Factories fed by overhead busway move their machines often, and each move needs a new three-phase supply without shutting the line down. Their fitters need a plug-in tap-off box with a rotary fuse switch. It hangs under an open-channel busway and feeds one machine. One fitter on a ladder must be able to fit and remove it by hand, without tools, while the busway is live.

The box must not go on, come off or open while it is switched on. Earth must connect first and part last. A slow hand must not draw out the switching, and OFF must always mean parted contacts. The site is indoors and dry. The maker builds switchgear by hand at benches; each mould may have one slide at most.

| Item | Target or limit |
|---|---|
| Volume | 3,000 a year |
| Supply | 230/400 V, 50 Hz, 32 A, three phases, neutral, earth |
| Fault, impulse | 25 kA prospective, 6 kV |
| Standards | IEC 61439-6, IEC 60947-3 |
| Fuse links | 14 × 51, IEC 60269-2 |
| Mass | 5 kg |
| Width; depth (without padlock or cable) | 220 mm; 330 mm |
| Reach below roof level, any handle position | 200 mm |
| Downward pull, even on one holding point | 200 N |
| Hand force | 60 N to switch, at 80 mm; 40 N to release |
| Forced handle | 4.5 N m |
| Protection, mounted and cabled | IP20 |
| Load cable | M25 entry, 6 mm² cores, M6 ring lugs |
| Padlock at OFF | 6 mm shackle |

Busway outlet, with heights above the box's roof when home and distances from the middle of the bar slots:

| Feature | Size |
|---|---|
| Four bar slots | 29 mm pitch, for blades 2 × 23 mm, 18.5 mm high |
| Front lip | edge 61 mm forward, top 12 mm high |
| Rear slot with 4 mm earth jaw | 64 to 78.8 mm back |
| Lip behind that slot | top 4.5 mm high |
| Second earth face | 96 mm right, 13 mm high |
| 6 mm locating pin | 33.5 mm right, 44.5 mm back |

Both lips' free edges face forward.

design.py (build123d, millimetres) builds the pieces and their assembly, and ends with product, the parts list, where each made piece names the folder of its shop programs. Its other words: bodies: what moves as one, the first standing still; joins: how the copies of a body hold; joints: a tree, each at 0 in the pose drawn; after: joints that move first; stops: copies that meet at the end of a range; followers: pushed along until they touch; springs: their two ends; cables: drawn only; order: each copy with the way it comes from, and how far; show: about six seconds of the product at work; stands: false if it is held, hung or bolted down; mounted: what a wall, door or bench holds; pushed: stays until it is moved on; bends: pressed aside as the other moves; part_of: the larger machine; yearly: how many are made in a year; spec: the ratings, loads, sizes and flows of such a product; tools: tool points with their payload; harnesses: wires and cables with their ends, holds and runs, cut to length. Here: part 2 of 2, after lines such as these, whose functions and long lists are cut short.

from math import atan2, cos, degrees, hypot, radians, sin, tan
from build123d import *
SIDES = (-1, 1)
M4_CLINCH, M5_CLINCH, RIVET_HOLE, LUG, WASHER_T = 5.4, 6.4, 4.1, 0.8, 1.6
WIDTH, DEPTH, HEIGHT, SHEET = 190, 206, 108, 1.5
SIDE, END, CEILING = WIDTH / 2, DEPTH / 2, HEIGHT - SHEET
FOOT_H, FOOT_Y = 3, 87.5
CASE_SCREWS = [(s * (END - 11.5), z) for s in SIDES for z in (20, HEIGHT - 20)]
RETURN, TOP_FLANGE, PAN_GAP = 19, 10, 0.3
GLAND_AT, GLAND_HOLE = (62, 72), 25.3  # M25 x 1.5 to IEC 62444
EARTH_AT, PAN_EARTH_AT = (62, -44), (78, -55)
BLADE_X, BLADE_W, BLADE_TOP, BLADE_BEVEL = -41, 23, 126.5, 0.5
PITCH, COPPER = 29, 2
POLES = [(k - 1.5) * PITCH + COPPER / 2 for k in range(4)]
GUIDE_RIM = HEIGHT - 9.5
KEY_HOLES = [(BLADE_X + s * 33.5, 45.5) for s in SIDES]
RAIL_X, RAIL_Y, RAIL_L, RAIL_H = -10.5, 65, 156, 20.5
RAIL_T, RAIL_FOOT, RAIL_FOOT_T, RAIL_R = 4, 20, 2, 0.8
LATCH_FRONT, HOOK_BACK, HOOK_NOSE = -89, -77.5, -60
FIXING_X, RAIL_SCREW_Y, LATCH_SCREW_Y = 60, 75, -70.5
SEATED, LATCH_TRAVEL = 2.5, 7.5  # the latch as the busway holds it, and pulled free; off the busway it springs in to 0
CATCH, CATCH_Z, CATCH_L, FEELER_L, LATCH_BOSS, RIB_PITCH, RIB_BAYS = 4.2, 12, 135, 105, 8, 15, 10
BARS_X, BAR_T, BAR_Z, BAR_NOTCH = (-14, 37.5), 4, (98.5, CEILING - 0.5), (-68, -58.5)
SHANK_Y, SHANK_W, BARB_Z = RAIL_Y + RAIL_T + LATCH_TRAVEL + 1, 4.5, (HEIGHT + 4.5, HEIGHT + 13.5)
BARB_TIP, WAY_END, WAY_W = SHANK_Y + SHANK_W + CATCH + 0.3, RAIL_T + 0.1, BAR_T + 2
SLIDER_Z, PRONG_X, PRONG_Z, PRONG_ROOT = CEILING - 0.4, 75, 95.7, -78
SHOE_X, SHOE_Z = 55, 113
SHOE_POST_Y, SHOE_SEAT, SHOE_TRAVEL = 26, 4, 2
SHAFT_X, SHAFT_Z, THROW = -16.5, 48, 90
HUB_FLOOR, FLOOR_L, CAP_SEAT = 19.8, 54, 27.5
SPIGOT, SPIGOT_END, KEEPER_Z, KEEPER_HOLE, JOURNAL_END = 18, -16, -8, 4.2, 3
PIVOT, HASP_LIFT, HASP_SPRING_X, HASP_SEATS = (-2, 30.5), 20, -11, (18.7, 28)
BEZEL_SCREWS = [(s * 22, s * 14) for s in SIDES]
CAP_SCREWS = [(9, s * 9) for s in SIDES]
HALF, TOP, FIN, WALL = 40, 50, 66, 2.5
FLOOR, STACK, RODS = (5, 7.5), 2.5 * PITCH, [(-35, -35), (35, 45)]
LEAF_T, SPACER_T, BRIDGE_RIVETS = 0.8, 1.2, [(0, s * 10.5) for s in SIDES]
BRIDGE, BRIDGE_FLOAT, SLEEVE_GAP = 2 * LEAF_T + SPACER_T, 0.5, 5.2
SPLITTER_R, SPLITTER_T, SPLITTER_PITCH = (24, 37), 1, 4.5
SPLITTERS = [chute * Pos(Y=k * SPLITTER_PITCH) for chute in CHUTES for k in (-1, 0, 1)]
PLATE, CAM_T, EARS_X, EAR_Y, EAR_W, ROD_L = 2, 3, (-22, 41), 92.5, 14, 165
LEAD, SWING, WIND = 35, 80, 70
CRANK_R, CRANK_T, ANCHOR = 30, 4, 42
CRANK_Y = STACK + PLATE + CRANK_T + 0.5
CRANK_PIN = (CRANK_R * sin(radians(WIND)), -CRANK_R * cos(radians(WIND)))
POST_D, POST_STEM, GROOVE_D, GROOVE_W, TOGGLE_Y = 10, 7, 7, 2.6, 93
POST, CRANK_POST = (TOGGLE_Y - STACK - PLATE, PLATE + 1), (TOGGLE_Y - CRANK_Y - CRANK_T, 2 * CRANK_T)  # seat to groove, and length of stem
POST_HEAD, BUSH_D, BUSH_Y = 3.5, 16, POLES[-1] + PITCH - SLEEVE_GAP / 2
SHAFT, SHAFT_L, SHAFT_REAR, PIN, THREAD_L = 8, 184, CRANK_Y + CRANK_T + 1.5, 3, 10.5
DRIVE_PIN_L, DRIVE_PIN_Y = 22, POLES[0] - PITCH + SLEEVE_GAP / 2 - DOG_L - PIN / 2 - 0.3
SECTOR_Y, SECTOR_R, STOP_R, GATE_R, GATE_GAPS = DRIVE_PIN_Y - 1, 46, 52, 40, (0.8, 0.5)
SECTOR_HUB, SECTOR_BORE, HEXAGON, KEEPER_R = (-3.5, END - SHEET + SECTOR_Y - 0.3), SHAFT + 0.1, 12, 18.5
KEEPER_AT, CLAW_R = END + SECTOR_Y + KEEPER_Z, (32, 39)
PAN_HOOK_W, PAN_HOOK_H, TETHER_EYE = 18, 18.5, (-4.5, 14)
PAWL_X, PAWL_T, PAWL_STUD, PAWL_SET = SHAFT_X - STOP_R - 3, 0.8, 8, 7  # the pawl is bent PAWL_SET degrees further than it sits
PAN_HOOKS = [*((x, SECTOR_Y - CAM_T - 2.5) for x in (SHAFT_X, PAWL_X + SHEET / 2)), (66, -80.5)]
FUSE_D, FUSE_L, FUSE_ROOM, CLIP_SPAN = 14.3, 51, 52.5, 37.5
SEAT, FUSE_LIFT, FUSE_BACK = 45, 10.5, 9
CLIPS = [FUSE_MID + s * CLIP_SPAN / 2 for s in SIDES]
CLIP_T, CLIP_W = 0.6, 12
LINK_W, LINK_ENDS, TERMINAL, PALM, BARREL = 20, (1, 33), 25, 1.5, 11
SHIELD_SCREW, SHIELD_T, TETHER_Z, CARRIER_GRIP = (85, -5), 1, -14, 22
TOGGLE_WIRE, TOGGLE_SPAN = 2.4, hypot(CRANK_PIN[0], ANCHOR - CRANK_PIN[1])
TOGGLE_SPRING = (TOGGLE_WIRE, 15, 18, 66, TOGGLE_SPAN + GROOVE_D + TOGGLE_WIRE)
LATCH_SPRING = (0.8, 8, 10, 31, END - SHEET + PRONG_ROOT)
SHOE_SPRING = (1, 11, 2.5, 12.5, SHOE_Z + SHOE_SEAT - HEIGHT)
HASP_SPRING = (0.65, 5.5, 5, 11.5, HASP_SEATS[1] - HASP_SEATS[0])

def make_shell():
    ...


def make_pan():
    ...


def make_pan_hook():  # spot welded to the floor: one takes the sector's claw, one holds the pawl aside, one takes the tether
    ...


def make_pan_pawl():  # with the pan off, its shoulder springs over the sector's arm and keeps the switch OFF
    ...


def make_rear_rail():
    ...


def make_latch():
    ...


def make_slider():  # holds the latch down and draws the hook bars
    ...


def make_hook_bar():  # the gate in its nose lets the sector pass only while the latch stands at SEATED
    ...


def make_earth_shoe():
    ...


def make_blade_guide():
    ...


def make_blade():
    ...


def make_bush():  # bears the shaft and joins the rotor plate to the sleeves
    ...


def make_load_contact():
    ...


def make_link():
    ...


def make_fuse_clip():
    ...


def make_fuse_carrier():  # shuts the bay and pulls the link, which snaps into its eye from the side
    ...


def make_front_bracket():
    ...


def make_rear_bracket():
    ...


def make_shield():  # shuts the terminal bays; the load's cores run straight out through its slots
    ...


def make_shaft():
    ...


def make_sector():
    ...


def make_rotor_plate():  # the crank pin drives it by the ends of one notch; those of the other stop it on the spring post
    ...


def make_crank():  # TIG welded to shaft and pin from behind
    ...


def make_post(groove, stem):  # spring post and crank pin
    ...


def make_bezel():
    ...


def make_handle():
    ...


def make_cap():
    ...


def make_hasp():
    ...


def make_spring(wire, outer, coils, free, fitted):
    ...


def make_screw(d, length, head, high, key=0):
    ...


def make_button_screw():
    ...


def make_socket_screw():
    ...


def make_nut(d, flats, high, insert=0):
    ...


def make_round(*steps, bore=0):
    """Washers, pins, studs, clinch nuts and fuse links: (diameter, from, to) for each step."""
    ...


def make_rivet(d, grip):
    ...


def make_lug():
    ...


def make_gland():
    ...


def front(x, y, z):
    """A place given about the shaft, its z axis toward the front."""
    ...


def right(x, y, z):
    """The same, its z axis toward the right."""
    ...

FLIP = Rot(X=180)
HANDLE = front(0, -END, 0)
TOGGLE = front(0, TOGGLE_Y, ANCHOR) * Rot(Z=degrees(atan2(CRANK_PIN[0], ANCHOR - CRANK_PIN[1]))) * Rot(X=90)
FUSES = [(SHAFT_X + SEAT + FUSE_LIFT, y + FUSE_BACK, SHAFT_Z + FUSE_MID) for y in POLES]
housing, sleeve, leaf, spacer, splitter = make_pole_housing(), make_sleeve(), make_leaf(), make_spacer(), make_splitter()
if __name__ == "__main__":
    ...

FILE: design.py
    blade, contact, link, clip, carrier = make_blade(), make_load_contact(), make_link(), make_fuse_clip(), make_fuse_carrier()
    hook_bar, pan_hook, lug = make_hook_bar(), make_pan_hook(), make_lug()
    latch_spring, shoe_spring = make_spring(*LATCH_SPRING), make_spring(*SHOE_SPRING)
    fuse = make_round((FUSE_D - 0.6, -FUSE_L / 2, FUSE_L / 2), *((FUSE_D, s * (FUSE_L / 2 - 13), s * FUSE_L / 2) for s in SIDES))
    case_screw, sleeving = make_button_screw(), make_round((5, 0, 2 * STACK), bore=4.1)
    screw4, screw5, tapping, cap_screw = make_screw(4, 8, 8, 3.1), make_screw(5, 12, 9.5, 3.7), make_screw(3.9, 13, 7.4, 3.2), make_screw(2.9, 9.5, 5.5, 2.4)
    nut4, nut5, nut6 = make_nut(4, 7, 3.2, 1.8), make_nut(5, 8, 4.7), make_nut(6, 10, 5.2)
    end_screw, rivet, bridge_rivet = make_screw(4, 12, 7.6, 2.2, key=2.5), make_rivet(4, COPPER + CLIP_T), make_rivet(2, BRIDGE)
    clinch4, clinch5 = make_round((M4_CLINCH, -0.9, 0), (7.9, 0, 2), bore=4), make_round((M5_CLINCH, -0.9, 0), (8.7, 0, 2), bore=5)
    stud4, stud6, rod = make_round((4, 0, 10)), make_round((6, 0, 16)), make_round((4, -ROD_L, 0))
    washer, conical = make_round((12, 0, WASHER_T), bore=4.3), make_round((14, 0, 1.5), bore=6.4)
    conical4, conical5 = make_round((9, 0, 1), bore=4.3), make_round((11, 0, 1.2), bore=5.3)
    case_screws = [Pos(s * SIDE, y, z) * Rot(Y=s * 90) for s in SIDES for y, z in CASE_SCREWS]
    ears = [Pos(SHAFT_X + x, s * EAR_Y, CEILING) * FLIP for s in SIDES for x in EARS_X]
    pawl_stud = Pos(PAWL_X + PAWL_STUD, -EAR_Y, CEILING) * FLIP
    rail_screws = [Pos(RAIL_X + s * FIXING_X, RAIL_SCREW_Y, HEIGHT) for s in SIDES]
    shoe_posts = [Pos(SHOE_X, s * SHOE_POST_Y, HEIGHT) for s in SIDES]
    rail_seats = [at * FLIP * Pos(Z=SHEET + k * LUG) for k, at in enumerate(rail_screws)]
    shoe_seats = [at * FLIP * Pos(Z=SHEET + WASHER_T + k * LUG) for k, at in enumerate(shoe_posts)]
    clips = [right(SEAT, y + FUSE_BACK, z) for y in POLES for z in CLIPS]
    terminals = [right(SEAT, y + FUSE_BACK, TERMINAL) for y in POLES]
    earth = Pos(*EARTH_AT, CEILING) * FLIP
    lug_seats = [*(at * Pos(Z=PALM) for at in terminals), earth * Pos(Z=3 * LUG), earth * Pos(Z=3 * LUG + 1.5 + 5.2), Pos(*PAN_EARTH_AT, FOOT_H + SHEET + LUG)]
    bridges = [front(0, y, 0) * Rot(Z=SWING) for y in POLES]
    shield_screws = [right(FIN, s * SHIELD_SCREW[0], SHIELD_SCREW[1]) for s in SIDES]
    gland = Pos(GLAND_AT[0], END, GLAND_AT[1]) * Rot(X=-90)
    assembly = Compound(children=[
        Location() * make_shell(),  # Shell-1
        Location() * make_pan(),  # Pan-1
        *[Pos(*at, FOOT_H + SHEET) * pan_hook for at in PAN_HOOKS],  # Pan hook
        Pos(X=PAWL_X) * make_pan_pawl(),  # Pan pawl-1
        *[at * Pos(Z=-SHEET) * FLIP * clinch5 for at in case_screws],  # Case nut
        *[at * Pos(Z=PAN_GAP + SHEET) * case_screw for at in case_screws],  # Case screw
        Pos(RAIL_X, RAIL_Y, HEIGHT) * make_rear_rail(),  # Rear rail-1
        *[at * Pos(Z=RAIL_FOOT_T) * screw5 for at in rail_screws],  # Rail screw
        *[at * conical5 for at in rail_seats],  # Rail washer
        *[at * Pos(Z=1.2) * nut5 for at in rail_seats],  # Rail nut
        Pos(RAIL_X, 0, HEIGHT) * make_latch(),  # Latch-1
        Pos(RAIL_X, 0, 0) * make_slider(),  # Interlock slider-1
        *[Plane.YZ.offset(x - BAR_T / 2).location * hook_bar for x in BARS_X],  # Hook bar
        *[Pos(RAIL_X + s * FIXING_X, LATCH_SCREW_Y, SLIDER_Z - CAM_T) * FLIP * tapping for s in SIDES],  # Latch screw
        *[Pos(RAIL_X + s * PRONG_X, PRONG_ROOT, PRONG_Z) * Rot(X=90) * latch_spring for s in SIDES],  # Latch spring
        Pos(SHOE_X, 0, SHOE_Z) * make_earth_shoe(),  # Earth shoe-1
        *[at * shoe_spring for at in shoe_posts],  # Shoe spring
        *[at * FLIP * Pos(Z=SHEET) * washer for at in shoe_posts],  # Washer
        *[at * conical4 for at in shoe_seats],  # Shoe washer
        *[at * Pos(Z=1) * end_screw for at in shoe_seats],  # End screw
        Pos(BLADE_X, 0, 0) * make_blade_guide(),  # Blade guide-1
        Pos(*KEY_HOLES[0], CEILING) * FLIP * clinch5,  # Guide nut-1
        Pos(*KEY_HOLES[0], GUIDE_RIM) * FLIP * make_round((10, 0, 0.5), bore=5.3),  # Guide washer-1
        Pos(*KEY_HOLES[0], GUIDE_RIM - 0.5) * FLIP * make_screw(5, 10, 9.5, 3.7),  # Guide screw-1
        *[front(0, y + COPPER / 2, 0) * blade for y in POLES],  # Contact blade
        *[front(0, POLES[0] + k * PITCH - COPPER / 2, 0) * housing for k in range(5)],  # Pole housing
        *[front(0, POLES[0] + k * PITCH - SLEEVE_GAP / 2, 0) * Rot(Z=SWING) * sleeve for k in range(5)],  # Rotor sleeve
        *[at * turn * Pos(Z=SPACER_T / 2) * leaf for at in bridges for turn in (FLIP, Location())],  # Contact leaf
        *[at * Pos(Z=-SPACER_T / 2) * spacer for at in bridges],  # Contact spacer
        *[at * Pos(x, y, BRIDGE / 2) * bridge_rivet for at in bridges for x, y in BRIDGE_RIVETS],  # Bridge rivet
        *[front(0, y + PITCH - COPPER / 2, 0) * at * Rot(X=90) * Pos(Z=-SPLITTER_T / 2) * splitter for y in POLES for at in SPLITTERS],  # Arc splitter
        *[front(0, y + COPPER / 2, 0) * contact for y in POLES],  # Load contact
        *[right(SEAT, y + FUSE_BACK, 0) * link for y in POLES],  # Terminal link
        *[at * clip for at in clips],  # Fuse clip
        *[at * Pos(Z=CLIP_T) * rivet for at in clips],  # Rivet
        *[Pos(at) * fuse for at in FUSES[:3]],  # Fuse
        Pos(FUSES[3]) * fuse,  # Neutral link-1
        *[Pos(at) * carrier for at in FUSES],  # Fuse carrier
        *[at * Pos(Z=-COPPER) * stud6 for at in terminals],  # Terminal stud
        *[at * lug for at in terminals],  # Load lug
        earth * Pos(Z=-SHEET) * make_round((6, 0, 20)),  # Earth stud-1
        Pos(*PAN_EARTH_AT, FOOT_H) * make_round((6, 0, 12)),  # Pan stud-1
        *[at * conical for at in lug_seats],  # Conical washer
        *[at * Pos(Z=1.5) * nut6 for at in lug_seats],  # Terminal nut
        Pos(SHAFT_X, 0, SHAFT_Z) * make_front_bracket(),  # Front bracket-1
        Pos(SHAFT_X, 0, SHAFT_Z) * make_rear_bracket(),  # Rear bracket-1
        *[front(x, -ROD_L / 2, z) * rod for x, z in RODS],  # Tie rod
        *[front(x, STACK, z) * sleeving for x, z in RODS],  # Rod sleeve
        *[Pos(SHAFT_X + x, s * (STACK + PLATE), SHAFT_Z + z) * Rot(X=-s * 90) * nut4 for s in SIDES for x, z in RODS],  # Rod nut
        *[at * stud4 for at in (*ears, pawl_stud)],  # Bracket stud
        *[at * Pos(Z=PLATE) * nut4 for at in ears],  # Bracket nut
        pawl_stud * Pos(Z=PAWL_T) * nut4,  # Pawl nut-1
        right(FIN, 0, 0) * make_shield(),  # Touch shield-1
        *[at * Pos(Z=-PLATE) * FLIP * clinch4 for at in shield_screws],  # Shield nut
        *[at * Pos(Z=SHIELD_T) * screw4 for at in shield_screws],  # Shield screw
        front(0, SHAFT_REAR, 0) * make_shaft(),  # Shaft-1
        right(-DRIVE_PIN_L / 2, DRIVE_PIN_Y, 0) * make_round((PIN, 0, DRIVE_PIN_L)),  # Drive pin-1
        HANDLE * Pos(0, -KEEPER_R, KEEPER_Z) * Rot(X=90) * make_socket_screw(),  # Handle screw-1
        front(0, SECTOR_Y, 0) * make_sector(),  # Interlock sector-1
        front(0, BUSH_Y, 0) * Rot(Z=SWING) * FLIP * make_bush(),  # Bush-1
        front(0, CRANK_Y - 0.25, 0) * make_rotor_plate(),  # Rotor plate-1
        front(0, CRANK_Y + CRANK_T, 0) * make_crank(),  # Crank-1
        front(0, STACK + PLATE, ANCHOR) * FLIP * make_post(*POST),  # Spring post-1
        front(CRANK_PIN[0], CRANK_Y + CRANK_T, CRANK_PIN[1]) * FLIP * make_post(*CRANK_POST),  # Crank pin-1
        TOGGLE * Pos(Z=-(GROOVE_D + TOGGLE_WIRE) / 2) * make_spring(*TOGGLE_SPRING),  # Toggle spring-1
        HANDLE * make_bezel(),  # Bezel-1
        *[HANDLE * Pos(x, y, -SHEET) * FLIP * tapping for x, y in BEZEL_SCREWS],  # Bezel screw
        HANDLE * make_handle(),  # Handle-1
        HANDLE * make_cap(),  # Handle cap-1
        *[HANDLE * Pos(x, y, CAP_SEAT - 2) * FLIP * cap_screw for x, y in CAP_SCREWS],  # Cap screw
        HANDLE * make_hasp(),  # Padlock hasp-1
        HANDLE * Pos(PIVOT[0], 6, PIVOT[1]) * Rot(X=90) * make_round((PIN, 0, 12)),  # Hasp pin-1
        HANDLE * Pos(HASP_SPRING_X, 0, HASP_SEATS[0]) * make_spring(*HASP_SPRING),  # Hasp spring-1
        gland * make_gland(),  # Gland-1
        gland * Pos(Z=-SHEET) * FLIP * make_nut(25, 32, 6),  # Gland nut-1
    ])


def copies(name, *numbers):
    """Copies 1 to n of a piece, or from the first number to the second."""
    first, last = (1, *numbers)[-2:]
    return [f"{name}-{k}" for k in range(first, last + 1)]


def put(names, way, travel):
    return {"put": [names] if isinstance(names, str) else names, "from": way, "travel": travel}


def made(material, finish, *names, **more):
    return {name: {"folder": name.lower().replace(" ", "_"), "material": material, "finish": finish, **more} for name in names}


def bought(kind, *names, **more):
    return {name: {"bought": kind, **more} for name in names}


def thread(male, d, pitch, z0, z1, y=0):
    return {"male": male, "d": d, "pitch": pitch, "from": [0, y, z0], "to": [0, y, z1]}


UP, DOWN, FRONT, REAR, LEFT, RIGHT = [0, 0, 1], [0, 0, -1], [0, -1, 0], [0, 1, 0], [-1, 0, 0], [1, 0, 0]


def pole_steps(n):
    """One pole, laid into the open housing behind it and shut by the next."""
    steps = []
    for k, piece in ((2 * n - 1, f"Load contact-{n}"), (2 * n, f"Terminal link-{n}")):
        stud = [put(f"Terminal stud-{n}", LEFT, 20)] * (k == 2 * n)
        steps += [{"group": f"clip {k}", "steps": [{"put": [piece]}, *stud, put(f"Fuse clip-{k}", RIGHT, 20), put(f"Rivet-{k}", RIGHT, 25)]}, put(f"@clip {k}", FRONT, 170)]
    return steps + [put([f"Contact blade-{n}", *copies("Arc splitter", 6 * n - 5, 6 * n)], FRONT, 170),
                    {"group": f"bridge {n}", "steps": [{"put": [f"Contact leaf-{2 * n - 1}"]}, *(put(names, FRONT, 10) for names in (f"Contact spacer-{n}", f"Contact leaf-{2 * n}", copies("Bridge rivet", 2 * n - 1, 2 * n)))]},
                    *(put(name, FRONT, 170) for name in (f"@bridge {n}", f"Rotor sleeve-{n}", f"Pole housing-{n}"))]


def spring(copy, first, second, at, way, length):
    return {"copy": copy, "from": [first, list(at)], "to": [second, list(Vector(at) + Vector(way) * length)]}


def earth_lead(name, mm2, end, k, out, length, *via):
    """A lead from this end to the k-th lug on the earth stud."""
    stud = {"on": "Earth stud-1", "by": "ring M6", "at": [*EARTH_AT, CEILING - k * LUG], "out": out, "row": DOWN}
    return {"name": name, "after": "Washer-2", "ends": {"far": end, "stud": stud}, "runs": [["far", length, *via, "stud"]], "wires": [["PE", "far.1", "stud.1", f"{mm2} mm2 flex green-yellow"]]}


LINKS = [*copies("Fuse", 3), "Neutral link-1"]
DARK, PALE = "#555555", "#d6d6d4"
product = {
    "name": "Busway tap-off box, 32 A",
    "yearly": 3000,
    "pieces": {
        **made("steel DC01", f"{DARK} paint", "Shell", "Pan", "Pan hook"),
        **made("steel DC01", "zinc steel", "Arc splitter"),
        **made("structural steel S355", "zinc steel", "Front bracket", "Rear bracket", "Interlock slider", "Hook bar", "Rotor plate", "Crank", "Shaft", "Spring post", "Crank pin"),
        **made("zinc", "zinc", "Interlock sector", threads=[{"male": False, "d": 4, "pitch": 0.7, "from": [0, -KEEPER_R, KEEPER_AT], "to": [0, -SPIGOT / 2 - 1.5, KEEPER_AT]}]),
        **made("spring steel", "zinc steel", "Toggle spring", "Latch spring", "Shoe spring", "Hasp spring"),
        **made("spring steel", "zinc steel", "Pan pawl", flexible=True),
        **made("aluminium 6063-T6", f"{DARK} nickel", "Rear rail"),
        **made("zinc", f"{DARK} nickel", "Earth shoe", threads=[thread(False, 4, 0.7, CEILING - SHOE_Z, CEILING - SHOE_Z + THREAD_L, s * SHOE_POST_Y) for s in SIDES]),
        **made("copper ETP", "silver", "Contact blade", "Load contact", "Terminal link", "Contact spacer"),
        **made("beryllium copper", "silver", "Contact leaf", "Fuse clip", flexible=True),  # mill-hardened C17200 TM04 strip
        **made("PBT-GF30 V0", f"{DARK} plastic", "Blade guide"),
        **made("PBT-GF30 V0", "#2c2c2c plastic", "Pole housing"),
        **made("PA6-GF30 V0", f"{DARK} plastic", "Latch", "Rotor sleeve", "Fuse carrier"),
        **made("PA6-GF30", f"{PALE} plastic", "Bezel", "Handle", "Handle cap", "Padlock hasp"),
        **made("acetal (POM)", "white plastic", "Bush"),
        **made("PC V0", "clear", "Touch shield"),
        **bought("flanged button head screw ISO 7380-2 M5 x 8 with locking patch", "Case screw", finish="blackened steel", material="steel", threads=[thread(True, 5, 0.8, 0, -8)]),
        **bought("CLINCH M5", "Case nut", "Guide nut"),
        **bought("CLINCH M4", "Shield nut"),
        **bought("unflanged weld stud M4 x 10", "Bracket stud", finish="copper", material="steel", threads=[thread(True, 4, 0.7, 1, 10)]),
        **bought("STUD M6x16", "Terminal stud"),
        **bought("tubular cable lug, angled 90 degrees, 6 mm2, hole 6.4", "Load lug", finish="tin", material="copper"),  # the fitter's load cable is left out
        **bought("STUD M6x20", "Earth stud"),
        **bought("STUD M6x12", "Pan stud"),
        **bought("ISO7045 M5x12", "Rail screw"),
        **bought("ISO7045 M5x10", "Guide screw", finish="blackened steel"),
        **bought("ISO7045 M4x8 with locking patch", "Shield screw"),
        **bought("ISO7380 M4x12 with locking patch", "End screw"),
        **bought("ISO4762 M4x12 with locking patch", "Handle screw"),
        **bought("TAPPING 3.9x13", "Latch screw", "Bezel screw"),
        **bought("TAPPING 2.9x9.5", "Cap screw"),
        **bought("ISO10511 M4", "Rod nut", "Bracket nut", "Pawl nut"),
        **bought("ISO4032 M5", "Rail nut"),
        **bought("ISO4032 M6", "Terminal nut"),
        **bought("thick washer DIN 7349, 4.3 x 12 x 1.6", "Washer", finish="zinc steel", material="steel"),
        **bought("conical spring washer DIN 6796, 6.4 x 14 x 1.5", "Conical washer", finish="zinc steel", material="steel"),
        **bought(f"ROD M4x{ROD_L}", "Tie rod"),
        **bought("DIN137 M5", "Guide washer"),
        **bought("conical spring washer DIN 6796, 5.3 x 11 x 1.2", "Rail washer", finish="zinc steel", material="steel"),
        **bought("conical spring washer DIN 6796, 4.3 x 9 x 1", "Shoe washer", finish="zinc steel", material="steel"),
        **bought("PTFE insulating sleeving 4.1 x 5", "Rod sleeve", finish="white plastic", material="PTFE"),
        **bought("grooved pin ISO 8740, 3 x 22", "Drive pin", finish="zinc steel", material="steel"),
        **bought("grooved pin ISO 8740, 3 x 12", "Hasp pin", finish="zinc steel", material="steel"),  # drawn without its ridges, 3.25 across
        **bought("RIVET 2x2.8", "Bridge rivet", finish="copper", material="copper"),
        **bought("RIVET 4x2.6", "Rivet", finish="copper", material="copper"),
        **bought("fuse link 14x51 gG 32 A 500 V", "Fuse", finish="white ceramic", grams=20),
        **bought("neutral link 14x51, 50 A", "Neutral link", finish="silver", material="copper", grams=20),
        **bought("cable gland M25 x 1.5", "Gland", finish="black plastic", material="PA6", threads=[thread(True, 25, 1.5, 0, -9)]),
        **bought("gland lock nut M25 x 1.5", "Gland nut", finish="black plastic", material="PA6", threads=[thread(False, 25, 1.5, 0, 6)]),
    },
    "bodies": {  # each riveted bridge also floats along the shaft and centres itself on its knives
        "case": ["Shell-1"],
        "handle": ["Interlock sector-1", "Handle screw-1", "Handle-1", "Handle cap-1", "Hasp pin-1", "Hasp spring-1", *copies("Cap screw", 2)],
        "crank": ["Shaft-1", "Drive pin-1", "Crank-1", "Crank pin-1"],
        "rotor": ["Rotor plate-1", "Bush-1", *copies("Bridge rivet", 8), *copies("Rotor sleeve", 5), *copies("Contact leaf", 8), *copies("Contact spacer", 4)],
        "hasp": ["Padlock hasp-1"],
        "latch": ["Latch-1", "Interlock slider-1", *copies("Hook bar", 2), *copies("Latch screw", 2)],
        "shoe": ["Earth shoe-1", *copies("Washer", 2), *copies("Shoe washer", 2), *copies("End screw", 2)],
    },
    "joins": [  # the pressed nuts and studs are self-clinching; the studs' flush heads and ribs are left out
        *([name, "Shell-1", "press"] for name in (*copies("Case nut", 8), "Guide nut-1", "Earth stud-1")),
        ["Shield nut-1", "Front bracket-1", "press"], ["Shield nut-2", "Rear bracket-1", "press"], ["Hasp pin-1", "Handle-1", "press"],
        ["Pan stud-1", "Pan-1", "press"], ["Drive pin-1", "Shaft-1", "press"],
        ["Crank-1", "Shaft-1", "weld"], ["Crank pin-1", "Crank-1", "weld"], ["Spring post-1", "Rear bracket-1", "weld"],
        *([name, "Pan-1", "weld"] for name in copies("Pan hook", 3)), *([name, "Shell-1", "weld"] for name in copies("Bracket stud", 5)),
        *([f"Terminal stud-{n}", f"Terminal link-{n}", "press"] for n in range(1, 5)),
        *([f"Fuse clip-{k + 1}", LINKS[k // 2], "clamp"] for k in range(8)), *([name, f"Fuse carrier-{n}", "snap"] for n, name in enumerate(LINKS, 1)),
    ],
    "joints": [  # latch, hasp and pan move only at OFF, the handle only with the pan on and the latch at SEATED; contacts, journals and spring hooks are greased
        {"name": "switch", "type": "hinge", "on": "case", "moves": "handle", "at": [SHAFT_X, -END, SHAFT_Z], "axis": REAR, "range": [0, THROW], "after": {"latch": SEATED}},
        {"name": "snap", "type": "hinge", "on": "handle", "moves": "crank", "at": [SHAFT_X, SECTOR_Y, SHAFT_Z], "axis": REAR, "range": [0, LEAD], "after": {"latch": SEATED, "switch": THROW}},
        {"name": "contacts", "type": "hinge", "on": "case", "moves": "rotor", "at": [SHAFT_X, 0, SHAFT_Z], "axis": REAR, "range": [0, SWING]},
        {"name": "hasp", "type": "hinge", "on": "handle", "moves": "hasp", "at": [SHAFT_X + PIVOT[0], -END - PIVOT[1], SHAFT_Z], "axis": DOWN, "range": [0, HASP_LIFT]},
        {"name": "latch", "type": "slide", "on": "case", "moves": "latch", "at": [RAIL_X, LATCH_SCREW_Y, HEIGHT], "axis": FRONT, "range": [0, LATCH_TRAVEL]},
        {"name": "shoe", "type": "slide", "on": "case", "moves": "shoe", "at": [SHOE_X, 0, HEIGHT], "axis": DOWN, "range": [0, SHOE_TRAVEL]},
    ],
    "followers": [{"joint": "contacts", "between": ["Rotor plate-1", "Crank pin-1"], "pushed": True}],
    "stops": [
        *({"joint": "switch", "at": at, "between": ["Interlock sector-1", "Hook bar-1"]} for at in (0, THROW)),
        *({"joint": "snap", "at": at, "between": ["Drive pin-1", "Interlock sector-1"]} for at in (0, LEAD)),
        *({"joint": "contacts", "at": at, "between": ["Rotor plate-1", "Spring post-1"]} for at in (0, SWING)),
        *({"joint": "latch", "at": at, "between": ["Latch-1", "Shell-1"]} for at in (0, LATCH_TRAVEL)),
        {"joint": "shoe", "at": 0, "between": ["Washer-1", "Shell-1"]}, {"joint": "shoe", "at": SHOE_TRAVEL, "between": ["Earth shoe-1", "Latch-1"]},
        *({"joint": "hasp", "at": at, "between": ["Padlock hasp-1", "Handle-1"]} for at in (0, HASP_LIFT)),
    ],
    "bends": [[f"Contact leaf-{k + 1}", f"{knife}-{k // 2 + 1}"] for k in range(8) for knife in ("Contact blade", "Load contact")],
    "springs": [
        spring("Toggle spring-1", "case", "crank", TOGGLE.position, TOGGLE.z_axis.direction, TOGGLE_SPAN),  # 60 to 180 N; given between the posts' axes, though each hook ends 4.7 beyond
        spring("Hasp spring-1", "handle", "hasp", (SHAFT_X + HASP_SPRING_X, -END - HASP_SEATS[0], SHAFT_Z), FRONT, HASP_SPRING[4]),
        *(spring(f"Latch spring-{n}", "latch", "case", (RAIL_X + s * PRONG_X, PRONG_ROOT, PRONG_Z), FRONT, LATCH_SPRING[4]) for n, s in enumerate(SIDES, 1)),
        *(spring(f"Shoe spring-{n}", "case", "shoe", (SHOE_X, s * SHOE_POST_Y, HEIGHT), UP, SHOE_SPRING[4]) for n, s in enumerate(SIDES, 1)),
    ],
    "cables": [  # the pan's tether of coated steel rope, taut before its earth lead is
        {"d": 1.5, "finish": "black plastic", "through": [["case", [SHAFT_X + FIN - PLATE, -SHIELD_SCREW[0], SHAFT_Z + TETHER_Z], RIGHT], ["case", [72, -92, 80], RIGHT], ["case", list(Vector(*PAN_HOOKS[2], FOOT_H + SHEET) + (0, *TETHER_EYE)), LEFT]]},
    ],
    "order": [  # the shell lies on its top while it is filled
        {"put": ["Shell-1"]}, put(copies("Bracket stud", 5), DOWN, 110),
        put(copies("Case nut", 4), RIGHT, 10), put(copies("Case nut", 5, 8), LEFT, 10), put("Guide nut-1", DOWN, 110), put("Earth stud-1", UP, 20),
        put("Rear rail-1", UP, 20), put(copies("Rail screw", 2), UP, 35), put("Rail washer-1", DOWN, 110), put("Rail nut-1", DOWN, 110),
        put("Blade guide-1", DOWN, 110), put("Guide washer-1", DOWN, 110), put("Guide screw-1", DOWN, 110),
        {"group": "latch", "steps": [{"put": ["Latch-1"]}, {"put": ["Earth shoe-1"], "path": [[0, 8, 0], [0, 0, 30]]}]},
        put(copies("Shoe spring", 2), UP, 25), put("@latch", UP, 25),
        {"group": "slider", "steps": [{"put": ["Interlock slider-1"]}, put(copies("Latch spring", 2), FRONT, 25)]},
        put("@slider", DOWN, 110), put(copies("Latch screw", 2), DOWN, 120),  # the springs are held squeezed on the way in
        put(copies("Washer", 2), DOWN, 110), put([*copies("Shoe washer", 2), "Rail washer-2"], DOWN, 110), put([*copies("End screw", 2), "Rail nut-2"], DOWN, 120),
        put("Bezel-1", FRONT, 20), put(copies("Bezel screw", 2), REAR, 20), put("Gland-1", REAR, 20), put("Gland nut-1", FRONT, 15),
        {"group": "switch", "steps": [  # built up on its shaft
            {"put": ["Shaft-1"]}, put("Crank-1", REAR, 20), put("Crank pin-1", REAR, 20), put("Rotor plate-1", FRONT, 190),
            {"group": "back plate", "steps": [{"put": ["Rear bracket-1"]}, put("Spring post-1", REAR, 20), put("Shield nut-2", LEFT, 10)]}, put("@back plate", FRONT, 210),
            put("Bush-1", FRONT, 190), put(copies("Tie rod", 2), FRONT, 20), put(copies("Rod nut", 3, 4), REAR, 20), put(copies("Rod sleeve", 2), FRONT, 170),
            put("Rotor sleeve-5", FRONT, 180), put("Pole housing-5", FRONT, 180),
            *(step for n in (4, 3, 2, 1) for step in pole_steps(n)),
            {"group": "end plate", "steps": [{"put": ["Front bracket-1"]}, put("Shield nut-1", LEFT, 10)]},
            put("@end plate", FRONT, 40), put(copies("Rod nut", 2), FRONT, 30),
            put("Drive pin-1", LEFT, 60), put("Interlock sector-1", FRONT, 30), put("Toggle spring-1", REAR, 20)]},  # the spring is stretched over its posts
        put("Pan pawl-1", DOWN, 110), put("Pawl nut-1", DOWN, 110), put(copies("Hook bar", 2), DOWN, 125), put("@switch", DOWN, 135), put(copies("Bracket nut", 4), DOWN, 110),
        *(put(f"{name}-{n}", DOWN, 110) for n in (5, 6) for name in ("Conical washer", "Terminal nut")), put(copies("Load lug", 4), RIGHT, 70), put(copies("Conical washer", 4), RIGHT, 70), put(copies("Terminal nut", 4), RIGHT, 70),
        {"group": "handle", "steps": [{"put": ["Handle-1"]}, put("Hasp spring-1", FRONT, 20), put("Padlock hasp-1", FRONT, 20), put("Hasp pin-1", UP, 40), put("Handle cap-1", FRONT, 20), put(copies("Cap screw", 2), REAR, 45)]},
        put("@handle", FRONT, 40), put("Handle screw-1", DOWN, 60),
        put("Touch shield-1", DOWN, 100), put(copies("Shield screw", 2), RIGHT, 60),
        *(step for n, name in enumerate(LINKS, 1) for step in ({"group": f"fuse {n}", "steps": [{"put": [f"Fuse carrier-{n}"]}, put(name, FRONT, 25)]}, put(f"@fuse {n}", RIGHT, 70))),
        {"group": "pan", "steps": [{"put": ["Pan-1"]}, put(copies("Pan hook", 3), UP, 110), put("Pan stud-1", DOWN, 15), put("Conical washer-7", UP, 110), put("Terminal nut-7", UP, 110)]},
        put("@pan", DOWN, 110), put(copies("Case screw", 4), LEFT, 15), put(copies("Case screw", 5, 8), RIGHT, 15),
    ],
    "harnesses": [
        earth_lead("Rail earth", 6, {"on": "Rail screw-2", "by": "ring M5", "at": [RAIL_X + FIXING_X, RAIL_SCREW_Y, CEILING], "out": [0.95, -0.3, 0], "row": DOWN}, 0, RIGHT, 140, [88, 20, 98]),
        earth_lead("Shoe earth", 6, {"on": "End screw-2", "by": "ring M4", "at": [SHOE_X, SHOE_POST_Y, CEILING - WASHER_T], "out": [0.87, -0.5, 0], "row": DOWN}, 1, [0.5, 0.87, 0], 72, [80, -8, 92]),
        earth_lead("Pan earth", 4, {"on": "Pan stud-1", "by": "ring M6", "at": [*PAN_EARTH_AT, FOOT_H + SHEET], "out": REAR, "row": UP}, 2, [0.6, -0.8, 0], 280, [82, 30, 30], [82, -72, 72]),
    ],
    "show": [
        {"move": {"latch": LATCH_TRAVEL, "shoe": SHOE_TRAVEL}, "seconds": 0.7}, {"move": {"latch": SEATED}, "seconds": 0.3},
        {"move": {"switch": WIND + 6}, "seconds": 1.3}, {"move": {"snap": LEAD}, "seconds": 0.1}, {"move": {"switch": THROW}, "seconds": 0.4},
        {"move": {"switch": WIND - LEAD - 16}, "seconds": 1.3}, {"move": {"snap": 0}, "seconds": 0.1}, {"move": {"switch": 0}, "seconds": 0.4},
        {"move": {"hasp": HASP_LIFT}, "seconds": 0.8}, {"move": {"hasp": 0}, "seconds": 0.6},
    ],
    "stands": False,
    "mounted": ["Rear rail-1"],  # the rail locates the box; catch and hooks carry its weight
    "part_of": "overhead busway",
    "spec": {
        "volts": 400, "amps": 32, "hz": 50, "ka": 25, "bil_kv": 6, "watts_lost": 14, "ip": "IP20", "grams": 4250,  # 25 kA as limited by the fuses; IP20 once plugged in and cabled
        "mates": [["Fuse clip-1", "holder 14x51", FUSES[0], UP], ["Fuse-1", "fuse 14x51"], ["Shell-1", "gland hole M25", [GLAND_AT[0], END, GLAND_AT[1]], REAR], ["Gland-1", "gland M25"], ["Terminal stud-1", "stud M6"], ["Earth stud-1", "stud M6"]],
        "swap": {"pull": DOWN, "grip": "Pan-1", "release": "latch", "live": True, "tools": False},  # at OFF only, from a live busway; it comes straight down
        "loads": [{"joint": "switch", "newton_metres": 4.5}, {"on": "Latch-1", "newtons": 200, "way": UP, "at": [RAIL_X, HOOK_NOSE + SEATED + CATCH / 2, HEIGHT + CATCH_Z]},
                  *({"on": f"Hook bar-{n}", "newtons": 200, "way": UP, "at": [x, BARB_TIP - CATCH / 2, BARB_Z[0]]} for n, x in enumerate(BARS_X, 1))],
    },
}
